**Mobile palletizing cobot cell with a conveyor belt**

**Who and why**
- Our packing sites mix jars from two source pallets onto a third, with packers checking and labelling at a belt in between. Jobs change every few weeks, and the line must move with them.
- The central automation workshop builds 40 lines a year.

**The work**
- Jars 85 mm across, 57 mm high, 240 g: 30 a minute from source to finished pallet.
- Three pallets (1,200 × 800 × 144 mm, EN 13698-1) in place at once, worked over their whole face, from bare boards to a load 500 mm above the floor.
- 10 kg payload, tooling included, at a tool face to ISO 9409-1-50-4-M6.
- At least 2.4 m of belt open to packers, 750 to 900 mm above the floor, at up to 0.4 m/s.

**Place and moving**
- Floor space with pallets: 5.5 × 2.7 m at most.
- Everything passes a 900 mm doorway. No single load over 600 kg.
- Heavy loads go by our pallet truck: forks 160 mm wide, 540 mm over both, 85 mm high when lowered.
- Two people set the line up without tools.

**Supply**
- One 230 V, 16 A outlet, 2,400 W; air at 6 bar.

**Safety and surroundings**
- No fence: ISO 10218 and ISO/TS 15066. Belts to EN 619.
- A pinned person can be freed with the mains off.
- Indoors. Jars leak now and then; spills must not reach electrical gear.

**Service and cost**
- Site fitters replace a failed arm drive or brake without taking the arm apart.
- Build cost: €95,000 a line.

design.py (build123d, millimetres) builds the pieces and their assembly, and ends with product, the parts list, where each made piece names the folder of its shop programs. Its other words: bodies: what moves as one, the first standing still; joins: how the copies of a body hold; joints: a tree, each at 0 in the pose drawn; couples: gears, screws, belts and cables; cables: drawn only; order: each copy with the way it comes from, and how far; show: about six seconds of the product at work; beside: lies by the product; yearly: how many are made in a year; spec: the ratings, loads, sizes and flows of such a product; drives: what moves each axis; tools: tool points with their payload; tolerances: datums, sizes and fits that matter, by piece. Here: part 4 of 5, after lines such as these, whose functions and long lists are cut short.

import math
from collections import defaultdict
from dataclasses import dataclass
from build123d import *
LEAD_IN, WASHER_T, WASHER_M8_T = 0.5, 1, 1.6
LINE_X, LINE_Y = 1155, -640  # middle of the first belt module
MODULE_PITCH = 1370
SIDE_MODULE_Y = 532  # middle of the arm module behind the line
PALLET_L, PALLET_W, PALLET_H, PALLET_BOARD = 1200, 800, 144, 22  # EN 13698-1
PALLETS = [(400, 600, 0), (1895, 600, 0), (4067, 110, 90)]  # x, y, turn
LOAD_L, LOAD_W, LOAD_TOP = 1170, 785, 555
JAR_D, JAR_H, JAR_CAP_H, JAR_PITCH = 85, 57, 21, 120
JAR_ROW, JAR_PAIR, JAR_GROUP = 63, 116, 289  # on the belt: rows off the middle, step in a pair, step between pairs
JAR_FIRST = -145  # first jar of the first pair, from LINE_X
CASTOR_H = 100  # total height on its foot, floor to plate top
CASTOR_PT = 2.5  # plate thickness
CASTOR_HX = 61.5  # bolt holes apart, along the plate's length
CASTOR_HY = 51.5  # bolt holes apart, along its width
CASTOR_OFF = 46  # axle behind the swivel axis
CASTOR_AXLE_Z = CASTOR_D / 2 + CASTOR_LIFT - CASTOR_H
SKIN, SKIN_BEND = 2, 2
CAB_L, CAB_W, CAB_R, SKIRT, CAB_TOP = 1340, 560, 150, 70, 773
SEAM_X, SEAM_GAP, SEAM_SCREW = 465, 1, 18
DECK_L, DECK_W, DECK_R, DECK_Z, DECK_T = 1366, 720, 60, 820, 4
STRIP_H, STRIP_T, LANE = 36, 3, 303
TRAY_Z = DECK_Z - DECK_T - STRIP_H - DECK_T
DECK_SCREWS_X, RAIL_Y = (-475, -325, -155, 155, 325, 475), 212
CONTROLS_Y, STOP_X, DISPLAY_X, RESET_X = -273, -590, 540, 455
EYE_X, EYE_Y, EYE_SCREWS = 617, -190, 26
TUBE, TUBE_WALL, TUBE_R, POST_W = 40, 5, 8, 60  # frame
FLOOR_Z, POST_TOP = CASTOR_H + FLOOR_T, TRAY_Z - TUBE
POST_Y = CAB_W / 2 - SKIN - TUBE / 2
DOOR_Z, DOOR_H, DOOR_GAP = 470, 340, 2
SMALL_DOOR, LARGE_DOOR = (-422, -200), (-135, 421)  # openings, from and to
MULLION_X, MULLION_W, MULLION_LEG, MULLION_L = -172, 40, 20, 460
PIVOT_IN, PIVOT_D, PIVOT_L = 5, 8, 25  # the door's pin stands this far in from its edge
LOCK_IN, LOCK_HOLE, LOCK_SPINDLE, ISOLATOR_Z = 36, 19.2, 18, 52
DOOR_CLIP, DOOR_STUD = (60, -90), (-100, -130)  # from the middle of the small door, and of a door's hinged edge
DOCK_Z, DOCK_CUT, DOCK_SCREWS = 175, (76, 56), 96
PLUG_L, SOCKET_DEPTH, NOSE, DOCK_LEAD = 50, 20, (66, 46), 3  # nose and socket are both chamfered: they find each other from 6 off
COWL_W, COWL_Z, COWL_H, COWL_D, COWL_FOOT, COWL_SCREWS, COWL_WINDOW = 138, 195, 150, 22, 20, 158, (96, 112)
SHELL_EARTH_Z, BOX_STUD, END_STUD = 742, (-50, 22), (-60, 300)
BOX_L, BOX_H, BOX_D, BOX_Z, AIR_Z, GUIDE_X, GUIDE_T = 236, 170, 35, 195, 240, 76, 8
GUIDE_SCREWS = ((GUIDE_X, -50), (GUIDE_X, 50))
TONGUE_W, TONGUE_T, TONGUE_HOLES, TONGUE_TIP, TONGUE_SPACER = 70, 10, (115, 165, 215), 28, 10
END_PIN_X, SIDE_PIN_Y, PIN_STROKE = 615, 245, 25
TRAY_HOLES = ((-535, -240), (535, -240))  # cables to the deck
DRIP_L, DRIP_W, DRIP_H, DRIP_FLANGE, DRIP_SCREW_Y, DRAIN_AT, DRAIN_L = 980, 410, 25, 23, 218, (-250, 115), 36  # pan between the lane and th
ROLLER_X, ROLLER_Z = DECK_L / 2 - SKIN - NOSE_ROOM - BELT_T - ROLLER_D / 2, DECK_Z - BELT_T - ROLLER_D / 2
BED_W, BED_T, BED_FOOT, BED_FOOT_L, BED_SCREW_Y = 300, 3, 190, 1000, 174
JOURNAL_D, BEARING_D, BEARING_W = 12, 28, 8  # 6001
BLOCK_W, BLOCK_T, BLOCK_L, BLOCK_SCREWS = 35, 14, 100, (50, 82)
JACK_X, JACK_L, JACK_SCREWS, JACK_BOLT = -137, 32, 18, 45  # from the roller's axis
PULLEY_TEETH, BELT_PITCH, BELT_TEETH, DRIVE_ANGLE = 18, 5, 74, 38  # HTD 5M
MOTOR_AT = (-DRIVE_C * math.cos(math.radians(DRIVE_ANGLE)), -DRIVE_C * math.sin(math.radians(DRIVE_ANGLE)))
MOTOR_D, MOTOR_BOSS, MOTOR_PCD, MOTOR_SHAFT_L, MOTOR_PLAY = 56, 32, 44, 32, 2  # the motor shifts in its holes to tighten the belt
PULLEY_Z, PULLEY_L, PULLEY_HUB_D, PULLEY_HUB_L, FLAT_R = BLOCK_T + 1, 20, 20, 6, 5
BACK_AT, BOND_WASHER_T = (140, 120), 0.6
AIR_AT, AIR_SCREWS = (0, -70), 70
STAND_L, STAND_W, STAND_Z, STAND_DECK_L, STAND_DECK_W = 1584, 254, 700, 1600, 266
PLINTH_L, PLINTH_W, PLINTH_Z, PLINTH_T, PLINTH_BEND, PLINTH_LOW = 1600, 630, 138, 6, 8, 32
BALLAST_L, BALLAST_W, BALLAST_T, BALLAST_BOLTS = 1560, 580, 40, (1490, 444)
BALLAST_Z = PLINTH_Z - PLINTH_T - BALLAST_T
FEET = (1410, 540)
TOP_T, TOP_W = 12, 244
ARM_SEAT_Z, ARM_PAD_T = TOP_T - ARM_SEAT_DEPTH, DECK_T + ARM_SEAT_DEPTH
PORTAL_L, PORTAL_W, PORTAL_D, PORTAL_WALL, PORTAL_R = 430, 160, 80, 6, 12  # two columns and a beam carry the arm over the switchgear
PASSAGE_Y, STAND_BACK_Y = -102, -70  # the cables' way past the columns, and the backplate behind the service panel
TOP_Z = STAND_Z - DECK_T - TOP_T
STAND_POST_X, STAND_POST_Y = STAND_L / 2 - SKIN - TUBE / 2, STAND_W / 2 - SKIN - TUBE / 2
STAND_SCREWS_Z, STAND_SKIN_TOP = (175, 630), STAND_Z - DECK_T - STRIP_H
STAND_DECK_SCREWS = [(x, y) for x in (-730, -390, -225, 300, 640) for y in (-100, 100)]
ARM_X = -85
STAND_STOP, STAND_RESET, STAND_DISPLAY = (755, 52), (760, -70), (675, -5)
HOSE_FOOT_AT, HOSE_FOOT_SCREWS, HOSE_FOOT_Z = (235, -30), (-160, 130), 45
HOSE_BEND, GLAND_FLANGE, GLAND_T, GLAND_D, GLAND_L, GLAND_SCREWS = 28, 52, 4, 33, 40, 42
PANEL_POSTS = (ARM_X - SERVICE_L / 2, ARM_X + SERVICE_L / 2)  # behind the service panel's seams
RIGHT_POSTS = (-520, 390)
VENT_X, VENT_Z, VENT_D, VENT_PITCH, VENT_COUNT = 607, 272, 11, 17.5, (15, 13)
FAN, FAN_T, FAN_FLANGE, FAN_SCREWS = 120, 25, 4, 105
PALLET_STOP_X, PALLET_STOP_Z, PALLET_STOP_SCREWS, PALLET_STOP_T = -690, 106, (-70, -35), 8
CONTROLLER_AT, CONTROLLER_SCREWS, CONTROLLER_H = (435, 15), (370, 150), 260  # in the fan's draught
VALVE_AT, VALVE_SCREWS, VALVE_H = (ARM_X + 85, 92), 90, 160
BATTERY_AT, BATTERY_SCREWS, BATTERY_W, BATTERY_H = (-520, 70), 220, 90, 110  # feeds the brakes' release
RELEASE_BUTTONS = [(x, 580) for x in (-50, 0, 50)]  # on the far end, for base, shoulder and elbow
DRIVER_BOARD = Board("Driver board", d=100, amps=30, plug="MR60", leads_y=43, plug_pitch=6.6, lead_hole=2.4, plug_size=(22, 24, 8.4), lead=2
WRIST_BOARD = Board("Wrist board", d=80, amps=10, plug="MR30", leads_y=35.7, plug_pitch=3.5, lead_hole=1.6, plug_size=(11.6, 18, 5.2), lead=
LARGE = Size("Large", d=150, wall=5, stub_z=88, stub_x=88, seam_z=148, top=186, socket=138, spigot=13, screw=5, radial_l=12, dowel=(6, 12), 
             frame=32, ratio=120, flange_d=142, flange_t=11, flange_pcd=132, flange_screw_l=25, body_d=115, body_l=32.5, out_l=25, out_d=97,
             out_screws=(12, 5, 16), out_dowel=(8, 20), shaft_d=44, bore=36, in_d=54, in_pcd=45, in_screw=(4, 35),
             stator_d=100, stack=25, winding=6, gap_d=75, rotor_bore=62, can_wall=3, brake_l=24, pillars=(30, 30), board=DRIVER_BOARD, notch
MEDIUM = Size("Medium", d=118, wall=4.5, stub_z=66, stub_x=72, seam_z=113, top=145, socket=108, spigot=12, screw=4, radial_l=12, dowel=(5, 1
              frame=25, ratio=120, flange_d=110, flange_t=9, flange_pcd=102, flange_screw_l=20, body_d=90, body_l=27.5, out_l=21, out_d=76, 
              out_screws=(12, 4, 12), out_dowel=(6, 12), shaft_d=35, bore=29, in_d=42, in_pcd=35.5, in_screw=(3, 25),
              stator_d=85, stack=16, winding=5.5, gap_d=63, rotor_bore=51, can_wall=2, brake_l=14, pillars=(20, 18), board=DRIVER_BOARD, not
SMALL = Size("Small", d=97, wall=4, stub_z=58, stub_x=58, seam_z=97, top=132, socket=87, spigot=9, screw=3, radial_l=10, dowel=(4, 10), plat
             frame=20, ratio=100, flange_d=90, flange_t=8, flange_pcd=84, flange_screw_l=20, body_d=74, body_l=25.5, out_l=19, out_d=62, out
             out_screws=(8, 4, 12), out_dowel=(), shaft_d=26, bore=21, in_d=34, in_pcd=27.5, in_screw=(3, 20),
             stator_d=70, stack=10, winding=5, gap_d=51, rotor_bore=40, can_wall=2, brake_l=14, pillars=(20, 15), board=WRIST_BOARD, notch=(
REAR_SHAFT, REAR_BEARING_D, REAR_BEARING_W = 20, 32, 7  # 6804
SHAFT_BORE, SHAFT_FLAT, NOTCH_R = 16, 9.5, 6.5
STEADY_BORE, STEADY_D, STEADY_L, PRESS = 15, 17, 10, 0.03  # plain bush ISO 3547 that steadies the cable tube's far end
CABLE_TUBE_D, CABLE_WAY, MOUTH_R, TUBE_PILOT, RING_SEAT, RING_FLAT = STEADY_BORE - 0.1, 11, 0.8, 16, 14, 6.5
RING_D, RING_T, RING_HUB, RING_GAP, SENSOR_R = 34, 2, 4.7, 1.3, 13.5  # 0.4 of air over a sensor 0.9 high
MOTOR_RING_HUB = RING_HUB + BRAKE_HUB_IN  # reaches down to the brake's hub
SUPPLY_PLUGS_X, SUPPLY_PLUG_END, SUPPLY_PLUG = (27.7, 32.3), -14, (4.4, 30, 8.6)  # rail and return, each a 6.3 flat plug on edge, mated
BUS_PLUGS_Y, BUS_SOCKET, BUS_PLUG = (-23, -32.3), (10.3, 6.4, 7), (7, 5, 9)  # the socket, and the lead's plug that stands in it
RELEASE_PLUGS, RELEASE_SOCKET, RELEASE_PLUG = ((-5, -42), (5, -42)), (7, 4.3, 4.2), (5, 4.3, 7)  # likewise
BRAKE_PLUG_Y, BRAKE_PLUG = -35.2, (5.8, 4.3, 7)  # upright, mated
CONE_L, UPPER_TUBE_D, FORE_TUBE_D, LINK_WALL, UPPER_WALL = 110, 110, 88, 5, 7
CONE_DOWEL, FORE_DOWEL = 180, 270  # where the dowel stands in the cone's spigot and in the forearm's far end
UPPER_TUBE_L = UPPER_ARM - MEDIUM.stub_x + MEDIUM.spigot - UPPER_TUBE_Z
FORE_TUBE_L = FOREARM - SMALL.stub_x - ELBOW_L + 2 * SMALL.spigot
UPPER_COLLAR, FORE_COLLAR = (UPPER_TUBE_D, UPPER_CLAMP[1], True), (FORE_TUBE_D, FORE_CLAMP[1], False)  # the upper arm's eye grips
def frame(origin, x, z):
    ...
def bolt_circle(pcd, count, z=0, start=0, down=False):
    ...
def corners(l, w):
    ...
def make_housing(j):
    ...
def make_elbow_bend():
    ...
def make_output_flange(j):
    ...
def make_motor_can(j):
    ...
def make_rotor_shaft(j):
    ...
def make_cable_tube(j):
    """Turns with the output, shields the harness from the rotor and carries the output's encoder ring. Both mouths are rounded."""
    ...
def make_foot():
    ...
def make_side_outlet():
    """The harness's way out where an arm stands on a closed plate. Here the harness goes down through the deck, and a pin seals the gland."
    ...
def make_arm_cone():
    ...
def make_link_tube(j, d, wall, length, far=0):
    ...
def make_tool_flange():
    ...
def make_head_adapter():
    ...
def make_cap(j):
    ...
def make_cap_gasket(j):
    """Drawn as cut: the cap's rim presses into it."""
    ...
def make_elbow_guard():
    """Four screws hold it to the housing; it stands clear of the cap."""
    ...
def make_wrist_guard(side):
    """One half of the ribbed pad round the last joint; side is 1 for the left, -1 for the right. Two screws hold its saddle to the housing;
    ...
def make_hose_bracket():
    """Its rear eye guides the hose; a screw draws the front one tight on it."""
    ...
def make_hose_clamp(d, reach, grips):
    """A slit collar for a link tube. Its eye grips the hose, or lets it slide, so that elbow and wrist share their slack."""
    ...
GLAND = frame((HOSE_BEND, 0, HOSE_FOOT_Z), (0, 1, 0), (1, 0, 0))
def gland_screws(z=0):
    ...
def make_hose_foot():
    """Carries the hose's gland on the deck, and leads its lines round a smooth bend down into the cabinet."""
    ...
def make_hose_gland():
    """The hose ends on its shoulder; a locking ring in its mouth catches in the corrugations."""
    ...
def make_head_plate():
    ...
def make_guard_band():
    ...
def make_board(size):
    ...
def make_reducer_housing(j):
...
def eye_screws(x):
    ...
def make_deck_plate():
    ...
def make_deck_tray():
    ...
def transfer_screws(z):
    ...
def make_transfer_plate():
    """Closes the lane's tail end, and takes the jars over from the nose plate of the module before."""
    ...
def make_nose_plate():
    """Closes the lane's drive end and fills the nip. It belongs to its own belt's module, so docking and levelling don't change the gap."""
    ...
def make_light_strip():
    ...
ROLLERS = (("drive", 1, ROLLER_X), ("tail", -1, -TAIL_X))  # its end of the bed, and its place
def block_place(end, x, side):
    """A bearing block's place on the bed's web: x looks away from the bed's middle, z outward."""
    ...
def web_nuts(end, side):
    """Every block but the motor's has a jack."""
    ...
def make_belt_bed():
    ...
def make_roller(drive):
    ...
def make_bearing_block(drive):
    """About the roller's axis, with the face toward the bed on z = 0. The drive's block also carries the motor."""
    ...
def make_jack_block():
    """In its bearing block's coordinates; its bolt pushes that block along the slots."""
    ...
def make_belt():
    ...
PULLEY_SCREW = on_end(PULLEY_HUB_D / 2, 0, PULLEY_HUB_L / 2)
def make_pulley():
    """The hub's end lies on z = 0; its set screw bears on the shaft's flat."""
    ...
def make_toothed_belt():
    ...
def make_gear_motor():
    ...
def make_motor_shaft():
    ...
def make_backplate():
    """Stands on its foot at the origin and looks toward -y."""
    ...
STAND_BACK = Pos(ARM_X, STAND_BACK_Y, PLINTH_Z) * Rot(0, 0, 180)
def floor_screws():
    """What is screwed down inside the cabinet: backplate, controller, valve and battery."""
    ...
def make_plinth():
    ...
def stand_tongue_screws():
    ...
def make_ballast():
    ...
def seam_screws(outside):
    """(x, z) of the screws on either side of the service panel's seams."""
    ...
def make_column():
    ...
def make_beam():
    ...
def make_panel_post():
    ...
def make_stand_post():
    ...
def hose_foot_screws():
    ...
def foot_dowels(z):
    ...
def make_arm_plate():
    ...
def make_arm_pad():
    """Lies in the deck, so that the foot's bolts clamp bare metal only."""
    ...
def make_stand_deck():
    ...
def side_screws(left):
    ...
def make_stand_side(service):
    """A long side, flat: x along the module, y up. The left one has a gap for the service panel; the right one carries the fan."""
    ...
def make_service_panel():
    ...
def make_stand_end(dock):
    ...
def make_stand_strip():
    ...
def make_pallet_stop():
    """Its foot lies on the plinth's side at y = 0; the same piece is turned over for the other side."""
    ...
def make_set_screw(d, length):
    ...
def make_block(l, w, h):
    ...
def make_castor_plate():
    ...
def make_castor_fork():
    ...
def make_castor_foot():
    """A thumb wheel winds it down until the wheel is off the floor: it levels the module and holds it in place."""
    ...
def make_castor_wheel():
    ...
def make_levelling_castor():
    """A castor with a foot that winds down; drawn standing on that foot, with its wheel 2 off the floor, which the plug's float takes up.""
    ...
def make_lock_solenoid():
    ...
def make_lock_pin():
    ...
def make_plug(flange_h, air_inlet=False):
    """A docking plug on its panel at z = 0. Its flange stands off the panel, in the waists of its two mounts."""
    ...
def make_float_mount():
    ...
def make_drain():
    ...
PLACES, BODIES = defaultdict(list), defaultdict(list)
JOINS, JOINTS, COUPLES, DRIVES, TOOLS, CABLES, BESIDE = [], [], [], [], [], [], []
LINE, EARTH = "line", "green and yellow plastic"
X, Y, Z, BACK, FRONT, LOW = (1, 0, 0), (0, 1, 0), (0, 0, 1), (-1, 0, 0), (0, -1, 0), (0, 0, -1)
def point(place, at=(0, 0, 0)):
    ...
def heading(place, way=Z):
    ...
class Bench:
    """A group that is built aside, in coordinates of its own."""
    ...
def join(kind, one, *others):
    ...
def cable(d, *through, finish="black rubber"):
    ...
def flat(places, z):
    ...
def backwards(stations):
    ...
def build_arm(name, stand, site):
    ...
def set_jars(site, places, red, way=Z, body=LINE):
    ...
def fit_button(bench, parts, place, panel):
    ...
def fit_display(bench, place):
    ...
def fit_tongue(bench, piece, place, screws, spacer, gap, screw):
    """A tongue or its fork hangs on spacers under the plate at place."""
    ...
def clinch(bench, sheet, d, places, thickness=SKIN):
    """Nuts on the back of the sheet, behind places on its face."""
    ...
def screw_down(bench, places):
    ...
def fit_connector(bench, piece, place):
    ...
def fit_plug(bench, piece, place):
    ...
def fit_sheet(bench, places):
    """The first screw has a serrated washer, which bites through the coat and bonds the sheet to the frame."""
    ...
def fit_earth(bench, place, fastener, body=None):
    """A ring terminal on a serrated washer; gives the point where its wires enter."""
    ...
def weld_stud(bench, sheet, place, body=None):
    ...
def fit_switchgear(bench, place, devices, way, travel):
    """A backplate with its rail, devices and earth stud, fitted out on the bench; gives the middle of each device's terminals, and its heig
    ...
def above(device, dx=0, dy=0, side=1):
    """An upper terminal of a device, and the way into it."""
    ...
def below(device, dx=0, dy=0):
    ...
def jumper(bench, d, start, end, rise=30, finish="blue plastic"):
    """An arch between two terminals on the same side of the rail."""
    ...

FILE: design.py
def build_conveyor(name, place):
    conveyor = Bench(f"{name} conveyor", place)
    bed = conveyor.put("Belt bed", way=None)
    rollers = {}
    for kind, end, x in ROLLERS:
        body, axis = f"{name} {kind} roller", Pos(x, 0, ROLLER_Z)
        rollers[kind] = conveyor.put(f"{kind.title()} roller", axis * on_side(0, 0, 0), (end, 0, 0), body=body)
        conveyor.hinge(body, LINE, body, axis * frame((0, 0, 0), X, Y))
        for side in (-1, 1):
            at, driven = block_place(end, x, side), (end, side) == (1, -1)
            clinch(conveyor, bed, 5, [at * nut for nut in web_nuts(end, side)], BED_T)
            race, inner = conveyor.unit({"Roller bearing outer ring": LINE, "Roller bearing inner ring": body}, at, (0, side, 0))
            join("glue", rollers[kind], inner)  # retaining compound
            join("glue", conveyor.put("Drive block" if driven else "Bearing block", at, (0, side, 0)), race)
            if not driven:
                conveyor.put("Jack block", at, (0, side, 0))
            for piece, z in (("Washer M5", BLOCK_T), ("Screw M5x20", BLOCK_T + WASHER_T)):
                conveyor.screws(piece, [at * nut * Pos(0, 0, z) for nut in web_nuts(end, side)])
            if not driven:  # the jacks stretch the belt by 0.3 % and square the rollers; a nut locks each
                for piece, back in (("Nut M6", JACK_X - BLOCK_T / 2), (f"Bolt M6x{JACK_BOLT}", -BLOCK_L - BLOCK_W / 2 - JACK_BOLT)):
                    conveyor.screws(piece, [at * frame((back, 0, BLOCK_T / 2), Y, BACK)], travel=JACK_BOLT + 5)
    belt = conveyor.put("Belt", Pos(0, 0, ROLLER_Z), None, in_place="wound")  # endless: slipped over the bed from the side before the rollers go in
    at, motor = on_side(ROLLER_X, -BED_W / 2, ROLLER_Z), f"{name} motor shaft"
    case, shaft = conveyor.unit({"Gear motor": LINE, "Gear motor shaft": motor}, at * Pos(*MOTOR_AT), Y)
    for piece, z in (("Washer M5", BLOCK_T), ("Screw M5x20", BLOCK_T + WASHER_T)):
        conveyor.screws(piece, [at * Pos(*MOTOR_AT) * p for p in bolt_circle(MOTOR_PCD, 4, z, DRIVE_ANGLE)])
    pulleys = []
    for centre, body in ((MOTOR_AT, motor), ((0, 0), f"{name} drive roller")):
        pulleys.append(conveyor.put("Pulley", at * Pos(*centre, PULLEY_Z), FRONT, body=body))
        conveyor.screws("Set screw M4x5", [at * Pos(*centre, PULLEY_Z) * PULLEY_SCREW], body, 8)
    toothed = conveyor.put("Toothed belt", at * Pos(0, 0, PULLEY_Z + PULLEY_HUB_L + 2.5) * Rot(0, 0, DRIVE_ANGLE), None, in_place="wound")  # slid on with its pulleys
    conveyor.hinge(f"{name} belt", LINE, motor, at * Pos(*MOTOR_AT) * Rot(180, 0, 0))
    COUPLES.append({"follows": f"{name} drive roller", "drive": f"{name} belt", "between": pulleys[::-1], "belt": toothed})
    COUPLES.append({"follows": f"{name} tail roller", "drive": f"{name} drive roller", "between": [rollers["tail"], rollers["drive"]], "belt": belt})
    DRIVES.append({"joint": f"{name} belt", "by": [case, shaft], "rated": 1.6, "peak": 3.2, "speed": 1380})
    return conveyor, belt


def build_door(name, module, panel, piece, opening):
    """The door hangs on two weld-on hinges and shuts with a quarter-turn lock."""
    body, cam = f"{name} door", f"{name} lock"
    face = on_side(sum(opening) / 2, -CAB_W / 2, DOOR_Z)
    pivot = Pos(opening[1] - DOOR_GAP - PIVOT_IN, SKIN + PIVOT_D / 2 - CAB_W / 2, DOOR_Z)
    join("weld", panel, *module.several(f"{piece} stop", [face * Pos(0, a * (DOOR_H / 2 + 6), -SKIN) for a in (-1, 1)], Y, 20))  # spot welds
    door = module.put(piece, face, FRONT, 30, body)
    for way in (Rot(0, 0, 0), Rot(0, 180, 0)):
        fixed, moving = module.unit({"Hinge pin": LINE, "Hinge barrel": body}, pivot * way * Pos(0, 0, DOOR_H / 2 - DOOR_GAP), Y, 20)
        join("weld", fixed, panel)
        join("weld", moving, door)
    module.hinge(body, LINE, body, pivot, range=[0, 90], after={cam: 90}, holds_by="hand")
    module.hinge(cam, body, cam, face * Pos(LOCK_IN - (opening[1] - opening[0]) / 2, 0), range=[0, 90])
    return body, cam, face, door


def fit_dock_lock(module, name, place):
    """The solenoid lifts its pin out of the neighbour's tongue; without power its own spring drops it in."""
    coil, pin = module.unit({"Lock solenoid": LINE, "Lock pin": name}, place)
    JOINTS.append({"name": name, "type": "slide", "on": LINE, "moves": name, "at": point(module.place * place), "axis": Z, "range": [0, PIN_STROKE]})
    DRIVES.append({"joint": name, "by": [coil, pin], "rated": 3, "peak": 6, "speed": 250})
    return pin


def dock(site, module, pin):
    """The module is wheeled up while its neighbour lifts the lock pin and keeps the socket dead."""
    site.take(module, X, 200, aside={pin: [0, 0, PIN_STROKE]})


def wire_belt_module(module, breaker, supply, control, switch, earth, socket_breaker, *contactors):
    inlet, outlet, side = 8 - CAB_L / 2, CAB_L / 2 - SOCKET_DEPTH - 8, CAB_W / 2 + BOX_D - 8
    x, y, z = sum(SMALL_DOOR) / 2, 60 - CAB_W / 2, DOOR_Z + ISOLATOR_Z
    door = f"{module.name.split()[0]} small door"

    def to_isolator(dx):
        """In a loop to the door, up through its clip, and into the switch from behind."""
        clip_x, clip_y, clip_z = x + DOOR_CLIP[0] + dx, SKIN + 7 - CAB_W / 2, DOOR_Z + DOOR_CLIP[1]
        return [module.via((clip_x + 20, -140, clip_z - 110), FRONT), module.via((clip_x, clip_y, clip_z - 12), Z, door), module.via((clip_x, clip_y, clip_z + 12), Z, door),
                module.via((x + 20 + dx, y + 35, z - 35), Z, door), module.via((x + dx, y, z), FRONT, door)]

    def from_rear(dx, z, depth=side):
        """From the rear dock box round the end of the backplate."""
        return ((dx, depth, z), FRONT), ((dx - 70, 200 - dx, z), BACK), ((dx - 150, 110, z), FRONT)

    # mains and earth
    cable(8, module.via((inlet, -15, DOCK_Z), X), module.via((-360, -15, 220), X), *to_isolator(-5))
    cable(8, *backwards(to_isolator(5)), module.via((-150, -20, 400), Z), module.via(*above(breaker, -9, -12)))
    jumper(module, 4, below(breaker, 0, 14), below(supply, 0, 14), 20, "brown plastic")
    jumper(module, 8, above(breaker, 9, 12), above(socket_breaker, 0, 12), 130, "black rubber")
    for k, contactor in enumerate(contactors):
        jumper(module, 4, below(socket_breaker, 0, 10 * k - 10), below(contactor, 0, 10 * k - 10), 15 + 10 * k, "brown plastic")
        jumper(module, 2, below(control, 20 + 5 * k, 22), below(contactor, 0, 22), 55 + 5 * k)
    module.wire(8, ((-22, -side, DOCK_Z), Y), ((60, -170, 240), (1, 1, 1)), ((250, -40, 400), (0, 1, 1)), above(contactors[0]))
    module.wire(8, ((outlet, -15, DOCK_Z), BACK), ((470, -60, 330), Z), ((340, 10, 450), (-1, 1, 0)), above(contactors[1]))
    module.wire(8, ((22, side, DOCK_Z), FRONT), ((150, 215, 230), (1, 0, 0.5)), ((300, 160, 450), (0, -1, 0.3)), above(contactors[2]))
    module.wire(3, ((inlet, 0, DOCK_Z - 15), X), ((-300, 70, 160), X), (module.earth, X), finish=EARTH)
    ways = [[((x + 75, -200, 260), Y), ((-140, 60, 200), X), (module.earth, X)],  # small door
            [((390, -200, 230), Y), ((250, 20, 210), (-1, 1, 0)), below(earth, -6)],  # large door
            [((BOX_STUD[0], -272, 187), Y), ((120, -120, 200), (1, 1, 0)), below(earth, 0, 10)],  # front panel
            [((-BOX_STUD[0], 272, 187), FRONT), ((90, 200, 300), (0.5, -0.3, 1)), ((190, 140, 440), (0.3, -1, 0)), above(earth, -6)],  # rear panel
            [((560, 20, 560), (-1, 0, -1)), above(earth, 6)], [((-400, 30, 580), (1, 0, -0.3)), above(earth, 0, 10)]]  # end shells
    for start, way in zip(module.earths, ways):
        cable(3, start, *(module.via(*station) for station in way), finish=EARTH)
    # 24 V, network and stop circuit
    jumper(module, 4, above(supply, 0, 20), above(control, -50, 20), 20)
    jumper(module, 4, above(control, 45, 20), above(switch, 0, 20), 20)
    module.wire(5, ((inlet, 0, DOCK_Z + 15), X), ((0, -10, 200), X), below(switch, -8))
    module.wire(5, ((outlet, 0, DOCK_Z + 15), BACK), below(switch, 8))
    module.wire(5, ((0, -side, DOCK_Z + 15), Y), ((90, -90, 195), (1, 1, 0)), below(switch, -8, -20))
    module.wire(5, *from_rear(0, DOCK_Z + 15), ((0, 20, 215), X), below(switch, 8, -20))
    # air
    (air_x, air_y), port = AIR_AT, FLOOR_Z + 16
    for *way, (dx, dy) in ((((inlet, 20, DOCK_Z), X), ((-300, air_y, 150), X), (-25, 0)), (((outlet, 20, DOCK_Z), BACK), ((300, air_y, 150), BACK), (25, 0)),
                           (((22, -side, DOCK_Z), Y), ((22, 30 - SIDE_PIN_Y, DOCK_Z), Y), (12, -20)), (((0, 8 - side, AIR_Z), Y), (-12, -20)),
                           (*from_rear(-22, DOCK_Z), ((-70, 10, 150), X), (-12, 20)), (*from_rear(0, AIR_Z, side - 8), ((-60, 15, 170), X), (12, 20))):
        module.wire(8, *way, ((air_x + dx, air_y + dy, port), (0, -dy, 0) if dy else (-dx, 0, 0)), finish="blue plastic")
    # the drip tray's drain hose, down through the floor plate's opening
    module.wire(14, ((*DRAIN_AT, POST_TOP - TUBE - DRIP_H + SKIN - DRAIN_L), LOW), ((*DRAIN_AT, SKIRT + 10), LOW), finish="grey plastic")
    # locks, motor and decks
    module.wire(4, ((END_PIN_X - 17, 0, FLOOR_Z + 25), BACK), ((400, 20, 150), BACK), below(control, 45))
    module.wire(4, ((0, SIDE_PIN_Y - 17, FLOOR_Z + 40), FRONT), ((-120, 130, 140), FRONT), ((0, 40, 160), X), below(control, -45))
    module.wire(4, ((0, 17 - SIDE_PIN_Y, FLOOR_Z + 25), Y), ((70, -140, 140), (1, 1, 0)), ((75, 20, 160), (0, 1, 0.5)), below(control, -30))
    module.wire(6, ((ROLLER_X + MOTOR_AT[0], 142 - BED_W / 2, ROLLER_Z + MOTOR_AT[1]), Y), ((ROLLER_X + MOTOR_AT[0] - 20, 50, 620), LOW), above(control, 52))
    under, tape = DECK_Z - DECK_T - 14, TRAY_Z + DECK_T + 2
    for turn, dx in ((0, -15), (180, 15)):
        half = Bench("", module.place * Rot(0, 0, turn))
        for (x, y), a in zip(TRAY_HOLES, (-1, 1)):
            sources = [((a * EYE_X, EYE_Y, DECK_Z), LOW, (a * (EYE_X - 30), EYE_Y - 20, under))]
            sources += [((STOP_X + 11, CONTROLS_Y, under), X, None), ((-600, 25 - DECK_W / 2, tape + 1), Y, None)] if a < 0 else [
                ((RESET_X + 11, CONTROLS_Y + 6, under - 8), (1, 2, 0), (RESET_X + 30, y + 14, under - 14)), ((DISPLAY_X, y - 6, DECK_Z - 26), LOW, None)]
            for k, (start, way, middle) in enumerate(sources):
                cable(3, half.via(start, way), *([half.via(middle, (x - start[0], y - start[1], 0))] if middle else []), half.via((x, y + 6 - 6 * k, TRAY_Z), LOW),
                      half.via((x, y + 6 - 6 * k, 640), LOW), module.via(*above(control, dx + 6 * a, 8 * k - 16)))


def wire_arm_module(stand, power, contactor, second_contactor, cut_out, fuse, battery_fuse, breaker, relay, coupler, tape_fuse, fan_fuse, supply):
    inlet, top, valve = 8 - STAND_L / 2, PLINTH_Z + CONTROLLER_H, PLINTH_Z + VALVE_H
    (x, y), ports = HOSE_FOOT_AT, CONTROLLER_AT[0] - 120

    def past_column(end, lane, z):
        """Inward, behind the column at that end; from there the way leads over the backplate."""
        return [((ARM_X + end * reach, PASSAGE_Y + lane, z), (-end, 0, 0)) for reach in (PORTAL_L / 2 + PORTAL_D + 10, PORTAL_L / 2 - 10)]

    def from_plug(y, dz, lane, z):
        return ((inlet, y, DOCK_Z + dz), X), ((-580, y - 20, z - 110), (1, -0.3, 1)), *past_column(-1, lane, z)

    def from_box(dx, lane, z):
        return ((ports + dx, -40, top), Z), *past_column(1, lane, z)

    def from_hose(dx, lane, z):
        bend = ((x + HOSE_BEND + GLAND_T, y, STAND_Z + HOSE_FOOT_Z - dx), BACK), ((x + dx, y, STAND_Z + HOSE_FOOT_Z - HOSE_BEND), LOW)
        return *bend, ((x + dx, y, TOP_Z - 15), LOW), ((x + 50, y - 35, z + 25), (0, -1, -0.5)), *past_column(1, lane, z)

    def to_earth(y, z):
        """Over the supply, and down between it and the column."""
        return ((-5, y, z), (1, 0.3, 0)), ((118, y, 420), LOW), ((118, y, 265), LOW), (stand.earth, BACK)

    # mains and earth
    stand.wire(8, *from_plug(10, 0, 0, 490), above(breaker, -9))
    jumper(stand, 4, below(breaker, -9, 10), below(supply, 0, 10), 40, "brown plastic")
    jumper(stand, 5, below(breaker, 9, 15), below(power, 30, 15), 80, "brown plastic")
    stand.wire(3, *from_plug(0, -15, 12, 470), *to_earth(-50, 470), finish=EARTH)
    cable(3, stand.end_earth, *(stand.via(*station) for station in (((-580, 20, 380), (1, -0.5, 1)), *past_column(-1, 12, 476), *to_earth(-44, 476))), finish=EARTH)
    # 48 V for the motors through both contactors and the breaker; for brakes and gates through the fuse and the contactors' other poles
    jumper(stand, 7, above(power, -25, 20), above(contactor, 10, 20), 30, "orange plastic")
    jumper(stand, 7, below(contactor, 0, 25), below(second_contactor, 0, 25), 24, "orange plastic")
    jumper(stand, 7, above(second_contactor, 12, 20), above(cut_out, 0, 20), 24, "orange plastic")
    stand.wire(7, *from_box(0, 10, 495), ((-60, 0, 470), (-0.5, 1, -0.5)), ((cut_out[0], 45, 300), LOW), below(cut_out, 0, 10), finish="orange plastic")
    jumper(stand, 3, below(power, -25, -10), below(fuse, 0, -10), 45, "orange plastic")
    jumper(stand, 3, above(fuse, 0, -10), above(contactor, -10, -10), 45, "orange plastic")
    jumper(stand, 3, below(contactor, -12, 5), below(second_contactor, 12, 5), 14, "orange plastic")
    stand.wire(4, *from_box(20, 10, 505), above(second_contactor, -10, 0), finish="orange plastic")
    # the brakes' release: a battery that the 48 V supply keeps charged, and three buttons, none of them behind the contactors
    (u, v), lid, back = BATTERY_AT, PLINTH_Z + BATTERY_H, STAND_L / 2 - 30
    jumper(stand, 3, below(power, -40, 10), below(battery_fuse, 0, 8), 58, "orange plastic")
    jumper(stand, 3, below(power, -30, 25), below(battery_fuse, 0, -8), 66, "black plastic")
    stand.wire(4, ((u + 60, v, lid), Z), ((u + 70, -20, 420), (0.3, -1, 0.5)), *past_column(-1, 14, 445), above(battery_fuse, 0, 5), finish="orange plastic")
    stand.wire(3, ((u + 40, v, lid), Z), ((u + 60, -20, 500), (0.3, -1, 0.7)), *past_column(-1, -14, 565), *(((at, X) for at, _ in past_column(1, -14, 565)[::-1])),
               ((330, -66, 565), (1, 0.5, 0)), ((back, RELEASE_BUTTONS[0][0], RELEASE_BUTTONS[0][1] - 6), X), finish="orange plastic")
    for dz, pairs in ((-6, zip(RELEASE_BUTTONS, RELEASE_BUTTONS[1:])), (6, ((end, RELEASE_BUTTONS[1]) for end in RELEASE_BUTTONS[::2]))):  # their common feed; the outer two's cores
        for (a, z), (b, _) in pairs:
            stand.wire(2, ((back, a, z + dz), BACK), ((back - 20, (a + b) / 2, z + dz), (0, b - a, 0)), ((back, b, z + dz), X), finish="orange plastic")
    # 24 V, network and stop circuit
    for k, branch in enumerate((fan_fuse, tape_fuse)):
        jumper(stand, 3, below(supply, 10, 30 + 10 * k), below(branch, 0, 5), 14 + 8 * k, "red plastic")
        jumper(stand, 3, below(supply, -10, 30 + 10 * k), below(branch, 0, -10), 28 + 6 * k, "black plastic")
    jumper(stand, 4, above(supply, -8, 15), above(coupler, -8, 15), 20)
    jumper(stand, 4, above(coupler, 0, 15), above(relay, 5, 15), 18)
    jumper(stand, 3, below(relay, -5, -20), below(contactor, 0, -20), 60)
    jumper(stand, 3, below(relay, 5, -20), below(second_contactor, 0, -20), 45)
    stand.wire(5, *from_plug(0, 15, -14, 505), ((ARM_X + PORTAL_L / 2 + PORTAL_D + 10, PASSAGE_Y - 14, 505), X), ((ports + 40, -40, top), LOW))
    stand.wire(4, *from_plug(15, 15, 0, 510), above(relay, -5, 40), finish="yellow plastic")
    stand.wire(4, *from_box(60, 0, 515), above(relay, 0, 55), finish="yellow plastic")
    stand.wire(5, *from_box(80, 10, 525), above(coupler, 8, -5), finish="grey plastic")
    stand.wire(4, ((*STAND_STOP, STAND_Z - 32), LOW), ((600, 30, 570), BACK), ((330, -60, 540), (-1, -0.5, 0)), *past_column(1, 0, 535), above(relay, 5, 25), finish="yellow plastic")
    stand.wire(3, ((*STAND_RESET, STAND_Z - 30), LOW), ((600, -50, 610), BACK), ((330, -66, 585), (-1, -0.2, -0.1)), *past_column(1, 0, 583), above(relay, -5, 25))
    stand.wire(4, ((*STAND_DISPLAY, STAND_Z - 26), LOW), ((560, -10, 560), BACK), ((330, -66, 545), (-1, -0.5, 0)), *past_column(1, -10, 540), above(coupler, -8, -5))
    stand.wire(4, ((VALVE_AT[0] - 25, VALVE_AT[1] - 10, valve), Z), ((-110, 70, 470), BACK), above(coupler, 8, 28))
    stand.wire(5, *from_hose(6, 10, 555), above(coupler, -8, -20))
    stand.wire(4, ((VENT_X - 10, 14 - STAND_W / 2, VENT_Z + FAN / 2), Z), ((480, -70, 460), BACK), ((330, -72, 450), BACK), *past_column(1, -14, 450), above(fan_fuse, 0, -5))
    for side in (-1, 1):
        stand.wire(2, ((-170, side * (TOP_W / 2 + 1), TOP_Z + 1), LOW), ((-190, side * 95, 560), LOW), above(tape_fuse, 0, 5 * side))
    # air
    stand.wire(8, *from_plug(-15, 0, 0, 540), ((-100, 20, 520), (1, 1, -0.5)), ((VALVE_AT[0] - 10, VALVE_AT[1], valve), LOW), finish="blue plastic")
    stand.wire(10, *from_hose(-4, -6, 570), ((40, 0, 530), (-0.3, 1, -0.7)), ((VALVE_AT[0] + 15, VALVE_AT[1], valve), LOW), finish="blue plastic")


def build_belt_module(name, place):
    module = Bench(f"{name} module", place)
    floor = module.put("Floor plate", Pos(0, 0, CASTOR_H), None)
    posts = module.several("Post", [Pos(x, y, FLOOR_Z) * Rot(0, 0, 180 * (y > 0)) for x, y in corners(2 * SEAM_X, 2 * POST_Y)])
    cross = module.several("Cross rail", [Pos(a * SEAM_X, 0, POST_TOP - TUBE / 2) * Rot(0, 0, 90) for a in (-1, 1)])
    rails = module.several("Long rail", [Pos(0, a * RAIL_Y, POST_TOP + TUBE / 2) for a in (-1, 1)])
    join("weld", floor, *posts)
    join("weld", cross[0], *posts[:2], *rails)
    join("weld", cross[1], *posts[2:], *rails)
    for k, at in enumerate(castor_places(), 1):
        at, fork, wheel = at * Rot(0, 0, 180 * (at.position.X < 0)), f"{name} castor {k}", f"{name} wheel {k}"
        module.unit({"Castor plate": LINE, "Castor fork": fork, "Castor foot": fork, "Castor wheel": wheel}, at, LOW)
        module.hinge(fork, LINE, fork, at)
        module.hinge(wheel, fork, wheel, at * on_side(-CASTOR_OFF, 0, CASTOR_AXLE_Z))
    for side in (-1, 1):  # the forks swivel out of the key's way
        screws = [module.copy("Screw M8x12", at * Pos(a * CASTOR_HX / 2, side * CASTOR_HY / 2, -CASTOR_PT) * Rot(180, 0, 0)) for at in castor_places() for a in (-1, 1)]
        module.step(screws, None, 0, path=[[0, 0, -14], [0, 30 * side, 0], [0, 0, -90]])
    hung = ("Spacer M8", TONGUE_SPACER, "Screw M8x30")
    fit_tongue(module, "Tongue", Pos(END_PIN_X - MODULE_PITCH, 0, CASTOR_H), tongue_screws(), *hung)
    for at in lock_places(CASTOR_H):
        fit_tongue(module, "Tongue fork", at, fork_screws(at), *hung)
    module.pins = [fit_dock_lock(module, f"{name} {where} pin", Pos(at.position)) for where, at in zip(("end", "side", "front"), lock_places(FLOOR_Z))]
    devices = ("Circuit breaker", "Supply 24 V", "Belt controller", "Network switch", "Earth terminal", "Socket breaker", *["Socket contactor"] * 3)
    terminals, module.earths = fit_switchgear(module, Pos(*BACK_AT, FLOOR_Z), devices, Z, 20), []
    module.put("Air distributor", Pos(*AIR_AT, FLOOR_Z))
    screw_down(module, flat(air_screws(), FLOOR_Z + 2))
    tray = Bench(f"{name} drip tray", place * Pos(0, 0, POST_TOP - TUBE))
    tray.put("Drip tray", way=None)
    fit_button(tray, ("Drain",), Pos(*DRAIN_AT, SKIN - DRIP_H), SKIN)
    module.take(tray, BACK, CAB_L)
    module.screws("Button screw M5x8", [at * Rot(180, 0, 0) for at in flat(corners(2 * SEAM_X, 2 * DRIP_SCREW_Y), POST_TOP - TUBE - SKIN)])
    conveyor, belt = build_conveyor(name, place)
    module.take(conveyor, Z, 150)
    module.screws("Button screw M5x8", flat(corners(2 * SEAM_X, 2 * BED_SCREW_Y), POST_TOP + BED_T))

    for turn, piece in ((0, "Front panel"), (180, "Rear panel")):
        wall = Bench(f"{name} {piece.lower()}", place * Rot(0, 0, turn))
        panel = wall.put(piece, way=None)
        face = on_side(0, -CAB_W / 2 - BOX_D, BOX_Z)
        box = Bench(f"{wall.name} dock", wall.place * face)
        pan = box.put("Dock box", way=None)
        clinch(box, pan, 4, dock_screws(Pos(0, DOCK_Z - BOX_Z)) + dock_screws(Pos(0, AIR_Z - BOX_Z)) + flat(GUIDE_SCREWS, 0))
        box_stud = face * weld_stud(box, pan, frame((*BOX_STUD, -SKIN), Y, LOW))
        wall.take(box)
        join("weld", panel, pan)
        if not turn:
            join("weld", panel, wall.put("Mullion", Pos(MULLION_X, SKIN - CAB_W / 2, DOOR_Z), Y, 20))  # spot welds
        doors = [build_door(f"{name} {door.split()[0].lower()}", wall, panel, door, opening) for door, opening in (("Small door", SMALL_DOOR), ("Large door", LARGE_DOOR)) if not turn]
        studs = [(weld_stud(wall, door, on_side(opening[1], SKIN - CAB_W / 2, DOOR_Z) * Pos(*DOOR_STUD) * Rot(0, 180, 0), body), body)
                 for (body, _, _, door), opening in zip(doors, (SMALL_DOOR, LARGE_DOOR))] + [(box_stud, LINE)]
        module.earths += [wall.via(fit_earth(wall, stud, "Nut M4", body), heading(stud, BACK), body) for stud, body in studs]
        for (body, cam, at, _), opening in zip(doors, (SMALL_DOOR, LARGE_DOOR)):
            lock = at * Pos(LOCK_IN - (opening[1] - opening[0]) / 2, 0)
            wall.unit({"Lock body": body, "Lock spindle": cam}, lock, FRONT)
            wall.screws("Lock nut M19", [lock * Pos(0, 0, -SKIN) * Rot(180, 0, 0)], body)
            wall.put("Lock cam", lock, Y, 20, cam)
            wall.screws("Flange screw M4x8", [lock * Pos(0, 0, -LOCK_SPINDLE) * Rot(180, 0, 0)], cam)
        if doors:
            body, _, at, door = doors[0]
            wall.put("Isolator", at * Pos(0, ISOLATOR_Z), FRONT, 70, body)
            wall.screws("Panel nut M22", [at * Pos(0, ISOLATOR_Z, -SKIN) * Rot(180, 0, 0)], body, 60)
            join("glue", door, wall.put("Cable clip", at * Pos(*DOOR_CLIP, -SKIN) * Rot(180, 0, 0), Y, 20, body))
        fit_connector(wall, "Side socket", face * Pos(0, DOCK_Z - BOX_Z))
        fit_connector(wall, "Air coupler", face * Pos(0, AIR_Z - BOX_Z))
        wall.put("Dock guide", face * Pos(GUIDE_X, 0), FRONT)
        wall.screws("Button screw M4x12", [face * p for p in flat(GUIDE_SCREWS, GUIDE_T)])
        module.take(wall, FRONT, 80)
        module.screws("Button screw M5x8", [Rot(0, 0, turn) * p for a in (-1, 1) for p in skin_screws(a * (SEAM_X - SEAM_SCREW))])
    for turn in (0, 180):
        end = Rot(0, 0, turn)
        shell = Bench(f"{name} end {turn}", place * end)
        clinch(shell, shell.put("End shell", way=None), 4, dock_screws(on_end(CAB_L / 2, 0, DOCK_Z)) + cowl_screws())
        shell.screws("Button screw M4x8", [on_end(CAB_L / 2, 0, SHELL_EARTH_Z)])
        module.earths.append(shell.via(fit_earth(shell, frame((CAB_L / 2 - SKIN, 0, SHELL_EARTH_Z), Z, BACK), "Nut M4"), LOW))
        module.take(shell, X, 220)
        module.screws("Button screw M5x8", [end * flip * p for flip, x in ((Rot(0, 0, 0), 1), (Rot(0, 0, 180), -1)) for p in skin_screws(x * (SEAM_X + SEAM_SCREW))])
        if turn:
            fit_plug(module, "Dock plug", end * on_end(CAB_L / 2, 0, DOCK_Z))
            module.put("Plug cowl", end * on_end(CAB_L / 2, 0, COWL_Z), BACK)
        else:
            fit_connector(module, "End socket", on_end(CAB_L / 2, 0, DOCK_Z))
        module.screws("Button screw M4x8", [end * p for p in cowl_screws(SKIN * bool(turn))])  # at the socket's end they only close the holes

    for turn in (0, 180):
        half = Rot(0, 0, turn)
        tray = module.put("Deck tray", half * Pos(0, 0, TRAY_Z))
        join("snap", tray, *module.several("Cable bush", [half * p for p in flat(TRAY_HOLES, TRAY_Z + DECK_T)], travel=20))
        module.screws("Standoff M5x36", [half * Pos(x, -RAIL_Y, TRAY_Z + DECK_T) for x in DECK_SCREWS_X])
        join("glue", tray, module.put("LED tape", half * Pos(0, 20 - DECK_W / 2, TRAY_Z + DECK_T)), module.put("Light strip", half * Pos(0, 0, TRAY_Z + DECK_T)))
        deck = Bench(f"{name} deck {turn}", place * half * Pos(0, 0, DECK_Z))
        deck.put("Deck plate", way=None)
        fit_button(deck, ("Stop button body", "Stop button head"), Pos(STOP_X, CONTROLS_Y), DECK_T)
        fit_button(deck, ("Reset button",), Pos(RESET_X, CONTROLS_Y), DECK_T)
        fit_display(deck, Pos(DISPLAY_X, CONTROLS_Y))
        deck.several("Photo-eye", [Pos(a * EYE_X, EYE_Y) for a in (-1, 1)])
        deck.screws("Screw M3x16", flat(eye_screws(-EYE_X) + eye_screws(EYE_X), 12))
        module.take(deck)
        module.screws("Sunk screw M5x12", [half * Pos(x, -RAIL_Y, DECK_Z) for x in DECK_SCREWS_X])
    module.put("Transfer plate", way=BACK)
    module.put("Nose plate", way=X)
    module.screws("Button screw M4x8", [Rot(0, 0, turn) * at for turn in (0, 180) for at in transfer_screws(TRAY_Z - SKIN)])
    wire_belt_module(module, *terminals)
    module.belt = belt
    return module


def build_arm_module(name, place, site, reach, pin):
    stand = Bench(f"{name} stand", place)
    plinth = stand.put("Plinth", way=None)
    columns = stand.several("Column", [Pos(ARM_X + a * (PORTAL_L + PORTAL_D) / 2, 0, PLINTH_Z) for a in (-1, 1)])
    middle = Pos(ARM_X, 0, TOP_Z - PORTAL_D / 2)
    beam = stand.put("Beam", middle, travel=100)
    posts = stand.several("Stand post", [Pos(x, y, PLINTH_Z) * Rot(0, 0, turn) for (x, y), turn in zip(corners(2 * STAND_POST_X, 2 * STAND_POST_Y), (270, 180, 0, 90))])
    posts = posts + stand.several("Stand post", [Pos(x, -STAND_POST_Y, PLINTH_Z) for x in RIGHT_POSTS])
    posts = posts + stand.several("Panel post", [Pos(x, STAND_POST_Y, PLINTH_Z) * Rot(0, 0, 180) for x in PANEL_POSTS])
    plate = stand.put("Arm plate", Pos(0, 0, TOP_Z))
    join("weld", plinth, *columns, *posts)
    join("weld", beam, *columns)
    join("weld", plate, beam, *columns, *posts)
    join("snap", beam, *stand.screws("Column bush", [middle * Rot(flip, 0, 0) * Pos(0, 0, PORTAL_D / 2) for flip in (0, 180)]))
    stand.put("Ballast", Pos(0, 0, BALLAST_Z), LOW, 110)
    stand.screws("Screw M8x20", flat(corners(*BALLAST_BOLTS), PLINTH_Z))
    stand.several("Levelling castor", [Pos(x, y, BALLAST_Z) * Rot(0, 0, 180 * (x < 0)) for x, y in corners(*FEET)], LOW)
    fit_tongue(stand, "Tongue", Pos(stand_tongue_screws()[0][0] - TONGUE_HOLES[reach], 0, BALLAST_Z), stand_tongue_screws(), "Washer M8", WASHER_M8_T, "Screw M8x25")
    for flip in (Rot(0, 0, 0), Rot(180, 0, 0)):
        at = Pos(PALLET_STOP_X, 0, PALLET_STOP_Z) * flip * Pos(0, -PLINTH_W / 2, 0)
        stand.put("Pallet stop", at, heading(at, FRONT))
        stand.screws("Screw M5x16", [at * on_side(x, -PALLET_STOP_T, 0) for x in PALLET_STOP_SCREWS])
    _, controller, valve, battery = floor_screws()
    devices = ("Supply 48 V", "Contactor", "Contactor", "DC breaker", *["Fuse terminal"] * 2, "Circuit breaker", "Safety relay", "Bus coupler", *["Fuse terminal"] * 2, "Supply 24 V")
    terminals = fit_switchgear(stand, STAND_BACK, devices, Y, 200)
    stand.put("Arm controller", Pos(*CONTROLLER_AT, PLINTH_Z), Y, 250)
    stand.put("Air unit", Pos(*VALVE_AT, PLINTH_Z), Y, 150)
    stand.put("Brake battery", Pos(*BATTERY_AT, PLINTH_Z), Y, 150)
    screw_down(stand, flat(controller + valve + battery, PLINTH_Z + 2))

    for side in (-1, 1):
        tape = stand.put("LED tape", frame((0, side * TOP_W / 2, TOP_Z + TOP_T / 2), X, (0, side, 0)), (0, side, 0))
        join("glue", tape, plate)
        wall = Bench(f"{name} side {side}", place * on_side(0, side * (STAND_W - SKIN) / 2 + SKIN / 2, 0))
        wall.put("Left side" if side > 0 else "Right side", way=None)
        if side < 0:
            wall.put("Fan", Pos(VENT_X, VENT_Z, -FAN_T), LOW)
            for x, y in corners(FAN_SCREWS, FAN_SCREWS):
                wall.put("Nut M4", Pos(VENT_X + x, VENT_Z + y, -FAN_FLANGE) * Rot(180, 0, 0), (math.copysign(1, x), 0, 0), 20)
            wall.screws("Button screw M4x12", [Pos(VENT_X + x, VENT_Z + y, SKIN) for x, y in corners(FAN_SCREWS, FAN_SCREWS)])
        stand.take(wall, (0, 0, -side))
        fit_sheet(stand, [frame((x, side * STAND_W / 2, z), X, (0, side, 0)) for x, z in side_screws(side > 0)])
    stand.put("Service panel", on_side(0, STAND_W / 2, 0), Y)
    fit_sheet(stand, [frame((x, STAND_W / 2, z), X, Y) for x, z in seam_screws(outside=False)])
    for turn, piece in ((0, "Far end"), (180, "Dock end")):
        at = Rot(0, 0, turn) * on_end(STAND_L / 2, 0, 0)
        wall = Bench(f"{name} {piece.lower()}", place * at)
        sheet = wall.put(piece, way=None)
        if turn:
            stud = weld_stud(wall, sheet, Pos(*END_STUD, -SKIN) * Rot(0, 180, 0))
            clinch(wall, sheet, 4, dock_screws(Pos(0, DOCK_Z)))
            stand.end_earth = wall.via(fit_earth(wall, stud, "Nut M4"), X)
        else:
            for button in flat(RELEASE_BUTTONS, 0):
                fit_button(wall, ("Release button",), button, SKIN)
        stand.take(wall)
        fit_sheet(stand, [at * Pos(a * STAND_POST_Y, z) for a in (-1, 1) for z in STAND_SCREWS_Z])
    fit_plug(stand, "Stand plug", at * Pos(0, DOCK_Z))

    deck = Bench(f"{name} deck", place * Pos(0, 0, STAND_Z))
    top = deck.put("Stand deck", way=None)
    join("snap", top, *deck.screws("Cable bush", [Pos(*HOSE_FOOT_AT, -DECK_T) * Rot(180, 0, 0)]))
    fit_button(deck, ("Stop button body", "Stop button head"), Pos(*STAND_STOP), DECK_T)
    fit_button(deck, ("Reset button",), Pos(*STAND_RESET), DECK_T)
    fit_display(deck, Pos(*STAND_DISPLAY) * Rot(0, 0, 90))
    join("glue", top, *deck.several("Stand strip", [frame((0, a * STAND_W / 2, -DECK_T - STRIP_H / 2), X, (0, a, 0)) for a in (-1, 1)], LOW))
    stand.take(deck)
    stand.screws("Sunk screw M5x12", flat(STAND_DECK_SCREWS, STAND_Z))
    for piece, at in zip(("Dowel 8x20", "Diamond pin 8x20"), foot_dowels(STAND_Z - DECK_T - 8)):  # the round pin locates; the other, relieved toward it, only clocks
        join("press", plate, stand.put(piece, at, travel=20))  # m6 in H7, and trapped between two blind holes
    pad = Bench(f"{name} pad", place * Pos(ARM_X, 0, STAND_Z))
    join("snap", pad.put("Arm pad", way=None), *pad.screws("Pad bush", [Pos(0, 0, -ARM_PAD_T) * Rot(180, 0, 0)]))
    stand.take(pad)
    stand.put("Hose foot", Pos(*HOSE_FOOT_AT, STAND_Z))
    stand.screws("Screw M5x20", flat(hose_foot_screws(), STAND_Z + 8))
    gland = Pos(*HOSE_FOOT_AT, STAND_Z) * GLAND
    stand.put("Hose gland", gland, X)
    stand.screws("Tapping screw 3.9x16", [gland * at for at in gland_screws(GLAND_T)], travel=50)
    wire_arm_module(stand, *terminals)
    dock(site, stand, pin)
    build_arm(name, stand, site)


DEVICES = {"Circuit breaker": (36, 85, 70), "Supply 24 V": (40, 124, 115), "Supply 48 V": (110, 124, 130), "Belt controller": (125, 100, 70),
           "Network switch": (30, 110, 80), "Bus coupler": (35, 100, 75), "Safety relay": (22.5, 100, 115), "Contactor": (45, 78, 88),
           "Socket breaker": (36, 85, 70), "Socket contactor": (18, 85, 66), "Earth terminal": (24, 60, 50), "DC breaker": (18, 85, 70),
           "Fuse terminal": (6, 60, 55)}  # width, height, depth


def build_line():
    site = Bench("line", Location())
    first, second = modules = [build_belt_module(name, Pos(LINE_X + k * MODULE_PITCH, LINE_Y)) for k, name in enumerate(("first", "second"))]
    site.take(first)
    dock(site, second, first.pins[0])
    last = LINE_X + MODULE_PITCH + CAB_L / 2 - SOCKET_DEPTH + PLUG_L + STAND_L / 2
    build_arm_module("side", Pos(LINE_X, SIDE_MODULE_Y) * Rot(0, 0, 90), site, 1, first.pins[1])
    build_arm_module("end", Pos(last, LINE_Y), site, 0, second.pins[0])

    for (x, y, turn), columns, rows, start, red in zip(PALLETS, (6, 6, 4), (7, 7, 10), (-240, -220, -540), ((), range(6), (1, 3))):
        at = Pos(x, y) * Rot(0, 0, turn)
        pallet = site.put("Pallet", at, Y, 100)
        load = site.put("Load", at * Pos(0, 0, PALLET_H), travel=20)
        join("rests", load, pallet)
        before = len(BODIES[LINE]) - 2
        for column in range(columns):
            across = (column - 2.5 + 6 - columns) * JAR_PITCH
            for jar, _ in set_jars(site, [at * Pos(across, start + row * JAR_PITCH, LOAD_TOP) for row in range(rows)], column in red):
                join("rests", jar, load)
        BESIDE.extend(BODIES[LINE][before:])
    for group in range(7):
        for red in (False, True)[:1 + (group > 0)]:
            for x in (JAR_FIRST + group * JAR_GROUP + k * JAR_PAIR for k in (0, 1)):
                (jar, _), = set_jars(site, [Pos(LINE_X + x, LINE_Y + (JAR_ROW if red else -JAR_ROW), DECK_Z)], red)
                join("rests", jar, modules[x > MODULE_PITCH / 2].belt)  # they travel with the belt
    return site.steps


ORDER = build_line()


def copies(piece, shape):
    return [place * shape for place in PLACES[piece]]

if __name__ == "__main__":
    assembly = Compound(children=[
        *copies("Large housing", make_housing(LARGE)),  # Large housing
        *copies("Large cap", make_cap(LARGE)),  # Large cap
        *copies("Large cap gasket", make_cap_gasket(LARGE)),  # Large cap gasket
        *copies("Large brake body", make_brake_body(LARGE)),  # Large brake body
        *copies("Large output flange", make_output_flange(LARGE)),  # Large output flange
        *copies("Large motor can", make_motor_can(LARGE)),  # Large motor can
        *copies("Large rotor shaft", make_rotor_shaft(LARGE)),  # Large rotor shaft
        *copies("Large cable tube", make_cable_tube(LARGE)),  # Large cable tube
        *copies("Large reducer housing", make_reducer_housing(LARGE)),  # Large reducer housing
        *copies("Large reducer output", make_reducer_output(LARGE)),  # Large reducer output
        *copies("Large reducer input", make_reducer_input(LARGE)),  # Large reducer input
        *copies("Large stator", make_stator(LARGE)),  # Large stator
        *copies("Large rotor", make_rotor(LARGE)),  # Large rotor
        *copies("Large brake disc", make_brake_disc(LARGE)),  # Large brake disc
        *copies("Large dust seal", make_dust_seal(LARGE)),  # Large dust seal
        *copies("Medium housing", make_housing(MEDIUM)),  # Medium housing
        *copies("Medium cap", make_cap(MEDIUM)),  # Medium cap
        *copies("Medium cap gasket", make_cap_gasket(MEDIUM)),  # Medium cap gasket
        *copies("Medium brake body", make_brake_body(MEDIUM)),  # Medium brake body
        *copies("Medium output flange", make_output_flange(MEDIUM)),  # Medium output flange
        *copies("Medium motor can", make_motor_can(MEDIUM)),  # Medium motor can
        *copies("Medium rotor shaft", make_rotor_shaft(MEDIUM)),  # Medium rotor shaft
        *copies("Medium cable tube", make_cable_tube(MEDIUM)),  # Medium cable tube
        *copies("Medium reducer housing", make_reducer_housing(MEDIUM)),  # Medium reducer housing
        *copies("Medium reducer output", make_reducer_output(MEDIUM)),  # Medium reducer output
        *copies("Medium reducer input", make_reducer_input(MEDIUM)),  # Medium reducer input
        *copies("Medium stator", make_stator(MEDIUM)),  # Medium stator
        *copies("Medium rotor", make_rotor(MEDIUM)),  # Medium rotor
        *copies("Medium brake disc", make_brake_disc(MEDIUM)),  # Medium brake disc
        *copies("Medium dust seal", make_dust_seal(MEDIUM)),  # Medium dust seal
        *copies("Small housing", make_housing(SMALL)),  # Small housing
        *copies("Small cap", make_cap(SMALL)),  # Small cap
        *copies("Small cap gasket", make_cap_gasket(SMALL)),  # Small cap gasket
        *copies("Small brake body", make_brake_body(SMALL)),  # Small brake body
        *copies("Small output flange", make_output_flange(SMALL)),  # Small output flange
        *copies("Small motor can", make_motor_can(SMALL)),  # Small motor can
        *copies("Small rotor shaft", make_rotor_shaft(SMALL)),  # Small rotor shaft
        *copies("Small cable tube", make_cable_tube(SMALL)),  # Small cable tube
        *copies("Small reducer housing", make_reducer_housing(SMALL)),  # Small reducer housing
        *copies("Small reducer output", make_reducer_output(SMALL)),  # Small reducer output
        *copies("Small reducer input", make_reducer_input(SMALL)),  # Small reducer input
        *copies("Small stator", make_stator(SMALL)),  # Small stator
        *copies("Small rotor", make_rotor(SMALL)),  # Small rotor
        *copies("Small brake disc", make_brake_disc(SMALL)),  # Small brake disc
        *copies("Small dust seal", make_dust_seal(SMALL)),  # Small dust seal
        *copies("Rotor bearing outer ring", make_rotor_bearing(outer=True)),  # Rotor bearing outer ring
        *copies("Rotor bearing inner ring", make_rotor_bearing(outer=False)),  # Rotor bearing inner ring
        *copies("Wave washer", make_wave_washer()),  # Wave washer
        *copies("Steady bush", make_ring(STEADY_D + PRESS, STEADY_BORE, STEADY_L)),  # Steady bush
        *copies("Motor encoder ring", make_encoder_ring(REAR_SHAFT, SHAFT_FLAT, MOTOR_RING_HUB)),  # Motor encoder ring
        *copies("Output encoder ring", make_encoder_ring(RING_SEAT, RING_FLAT, RING_HUB)),  # Output encoder ring
        *copies("Set screw M3x3", make_set_screw(3, 3)),  # Set screw M3x3
        *copies("Driver board", make_board(DRIVER_BOARD)),  # Driver board
        *copies("Wrist board", make_board(WRIST_BOARD)),  # Wrist board
        *copies("Supply plug", make_block(*SUPPLY_PLUG)),  # Supply plug
        *copies("Return plug", make_block(*SUPPLY_PLUG)),  # Return plug
        *copies("Bus plug", make_upright_plug(BUS_SOCKET, BUS_PLUG)),  # Bus plug
        *copies("Release plug", make_upright_plug(RELEASE_SOCKET, RELEASE_PLUG)),  # Release plug
        *copies("Brake plug", make_block(*BRAKE_PLUG)),  # Brake plug
        *copies("Motor plug MR60", make_block(*DRIVER_BOARD.plug_size)),  # Motor plug MR60
        *copies("Motor plug MR30", make_block(*WRIST_BOARD.plug_size)),  # Motor plug MR30
        *copies("Plug clip MR60", make_plug_clip(DRIVER_BOARD)),  # Plug clip MR60
        *copies("Plug clip MR30", make_plug_clip(WRIST_BOARD)),  # Plug clip MR30
        *copies("Foot", make_foot()),  # Foot
        *copies("Side outlet", make_side_outlet()),  # Side outlet
        *copies("Arm cone", make_arm_cone()),  # Arm cone
        *copies("Upper arm tube", make_link_tube(MEDIUM, UPPER_TUBE_D, UPPER_WALL, UPPER_TUBE_L)),  # Upper arm tube
        *copies("Elbow bend", make_elbow_bend()),  # Elbow bend
        *copies("Forearm tube", make_link_tube(SMALL, FORE_TUBE_D, LINK_WALL, FORE_TUBE_L, FORE_DOWEL)),  # Forearm tube
        *copies("Tool flange", make_tool_flange()),  # Tool flange
        *copies("Elbow guard", make_elbow_guard()),  # Elbow guard
        *copies("Left wrist guard", make_wrist_guard(1)),  # Left wrist guard
        *copies("Right wrist guard", make_wrist_guard(-1)),  # Right wrist guard
        *copies("Guard sleeve", make_guard_sleeve()),  # Guard sleeve
        *copies("Hose bracket", make_hose_bracket()),  # Hose bracket
        *copies("Upper hose clamp", make_hose_clamp(*UPPER_COLLAR)),  # Upper hose clamp
        *copies("Forearm hose clamp", make_hose_clamp(*FORE_COLLAR)),  # Forearm hose clamp
        *copies("Hose foot", make_hose_foot()),  # Hose foot
        *copies("Hose gland", make_hose_gland()),  # Hose gland
        *copies("Head adapter", make_head_adapter()),  # Head adapter
        *copies("Tool changer", make_tool_changer()),  # Tool changer
        *copies("Head plate", make_head_plate()),  # Head plate
        *copies("Guard band", make_guard_band()),  # Guard band
        *copies("Cup fitting", make_cup_fitting()),  # Cup fitting
        *copies("Suction cup", make_cup()),  # Suction cup
        *copies("Ejector", make_ejector()),  # Ejector
        *copies("Manifold", make_manifold()),  # Manifold
        *copies("Floor plate", make_floor_plate()),  # Floor plate
        *copies("Post", make_post()),  # Post
        *copies("Cross rail", make_cross_rail()),  # Cross rail
        *copies("Long rail", make_long_rail()),  # Long rail
        *copies("Drip tray", make_drip_tray()),  # Drip tray
        *copies("Drain", make_drain()),  # Drain
        *copies("Tongue", make_tongue()),  # Tongue
        *copies("Tongue fork", make_tongue_fork()),  # Tongue fork
        *copies("Front panel", make_side_panel((SMALL_DOOR, LARGE_DOOR))),  # Front panel
        *copies("Rear panel", make_side_panel(())),  # Rear panel
        *copies("End shell", make_end_shell()),  # End shell
        *copies("Plug cowl", make_plug_cowl()),  # Plug cowl
        *copies("Small door", make_door(SMALL_DOOR, isolator=True)),  # Small door
        *copies("Large door", make_door(LARGE_DOOR)),  # Large door
        *copies("Small door stop", make_door_stop(SMALL_DOOR)),  # Small door stop
        *copies("Large door stop", make_door_stop(LARGE_DOOR)),  # Large door stop
        *copies("Mullion", make_mullion()),  # Mullion
        *copies("Dock box", make_dock_box()),  # Dock box
        *copies("Dock guide", make_dock_guide()),  # Dock guide
        *copies("Deck plate", make_deck_plate()),  # Deck plate
        *copies("Deck tray", make_deck_tray()),  # Deck tray
        *copies("Transfer plate", make_transfer_plate()),  # Transfer plate
        *copies("Nose plate", make_nose_plate()),  # Nose plate
        *copies("Light strip", make_light_strip()),  # Light strip
        *copies("Belt bed", make_belt_bed()),  # Belt bed
        *copies("Drive roller", make_roller(drive=True)),  # Drive roller
        *copies("Tail roller", make_roller(drive=False)),  # Tail roller
        *copies("Drive block", make_bearing_block(drive=True)),  # Drive block
        *copies("Bearing block", make_bearing_block(drive=False)),  # Bearing block
        *copies("Jack block", make_jack_block()),  # Jack block
        *copies("Roller bearing outer ring", make_ring(BEARING_D, 17.2, BEARING_W)),  # Roller bearing outer ring
        *copies("Roller bearing inner ring", make_ring(17, JOURNAL_D, BEARING_W)),  # Roller bearing inner ring
        *copies("Belt", make_belt()),  # Belt
        *copies("Pulley", make_pulley()),  # Pulley
        *copies("Toothed belt", make_toothed_belt()),  # Toothed belt
        *copies("Gear motor", make_gear_motor()),  # Gear motor
        *copies("Gear motor shaft", make_motor_shaft()),  # Gear motor shaft
        *copies("Backplate", make_backplate()),  # Backplate
        *copies("Plinth", make_plinth()),  # Plinth
        *copies("Ballast", make_ballast()),  # Ballast
        *copies("Column", make_column()),  # Column
        *copies("Beam", make_beam()),  # Beam
        *copies("Panel post", make_panel_post()),  # Panel post
        *copies("Stand post", make_stand_post()),  # Stand post
        *copies("Arm plate", make_arm_plate()),  # Arm plate
        *copies("Arm pad", make_arm_pad()),  # Arm pad
        *copies("Stand deck", make_stand_deck()),  # Stand deck
        *copies("Left side", make_stand_side(service=True)),  # Left side
        *copies("Right side", make_stand_side(service=False)),  # Right side
        *copies("Service panel", make_service_panel()),  # Service panel
        *copies("Far end", make_stand_end(dock=False)),  # Far end
        *copies("Dock end", make_stand_end(dock=True)),  # Dock end
        *copies("Stand strip", make_stand_strip()),  # Stand strip
        *copies("Pallet stop", make_pallet_stop()),  # Pallet stop
        *copies("Castor plate", make_castor_plate()),  # Castor plate
        *copies("Castor fork", make_castor_fork()),  # Castor fork
        *copies("Castor foot", make_castor_foot()),  # Castor foot
        *copies("Castor wheel", make_castor_wheel()),  # Castor wheel
        *copies("Levelling castor", make_levelling_castor()),  # Levelling castor
        *copies("Lock solenoid", make_lock_solenoid()),  # Lock solenoid
        *copies("Lock pin", make_lock_pin()),  # Lock pin
        *copies("Dock plug", make_plug(120, air_inlet=True)),  # Dock plug
        *copies("Dock plug mount", make_float_mount()),  # Dock plug mount
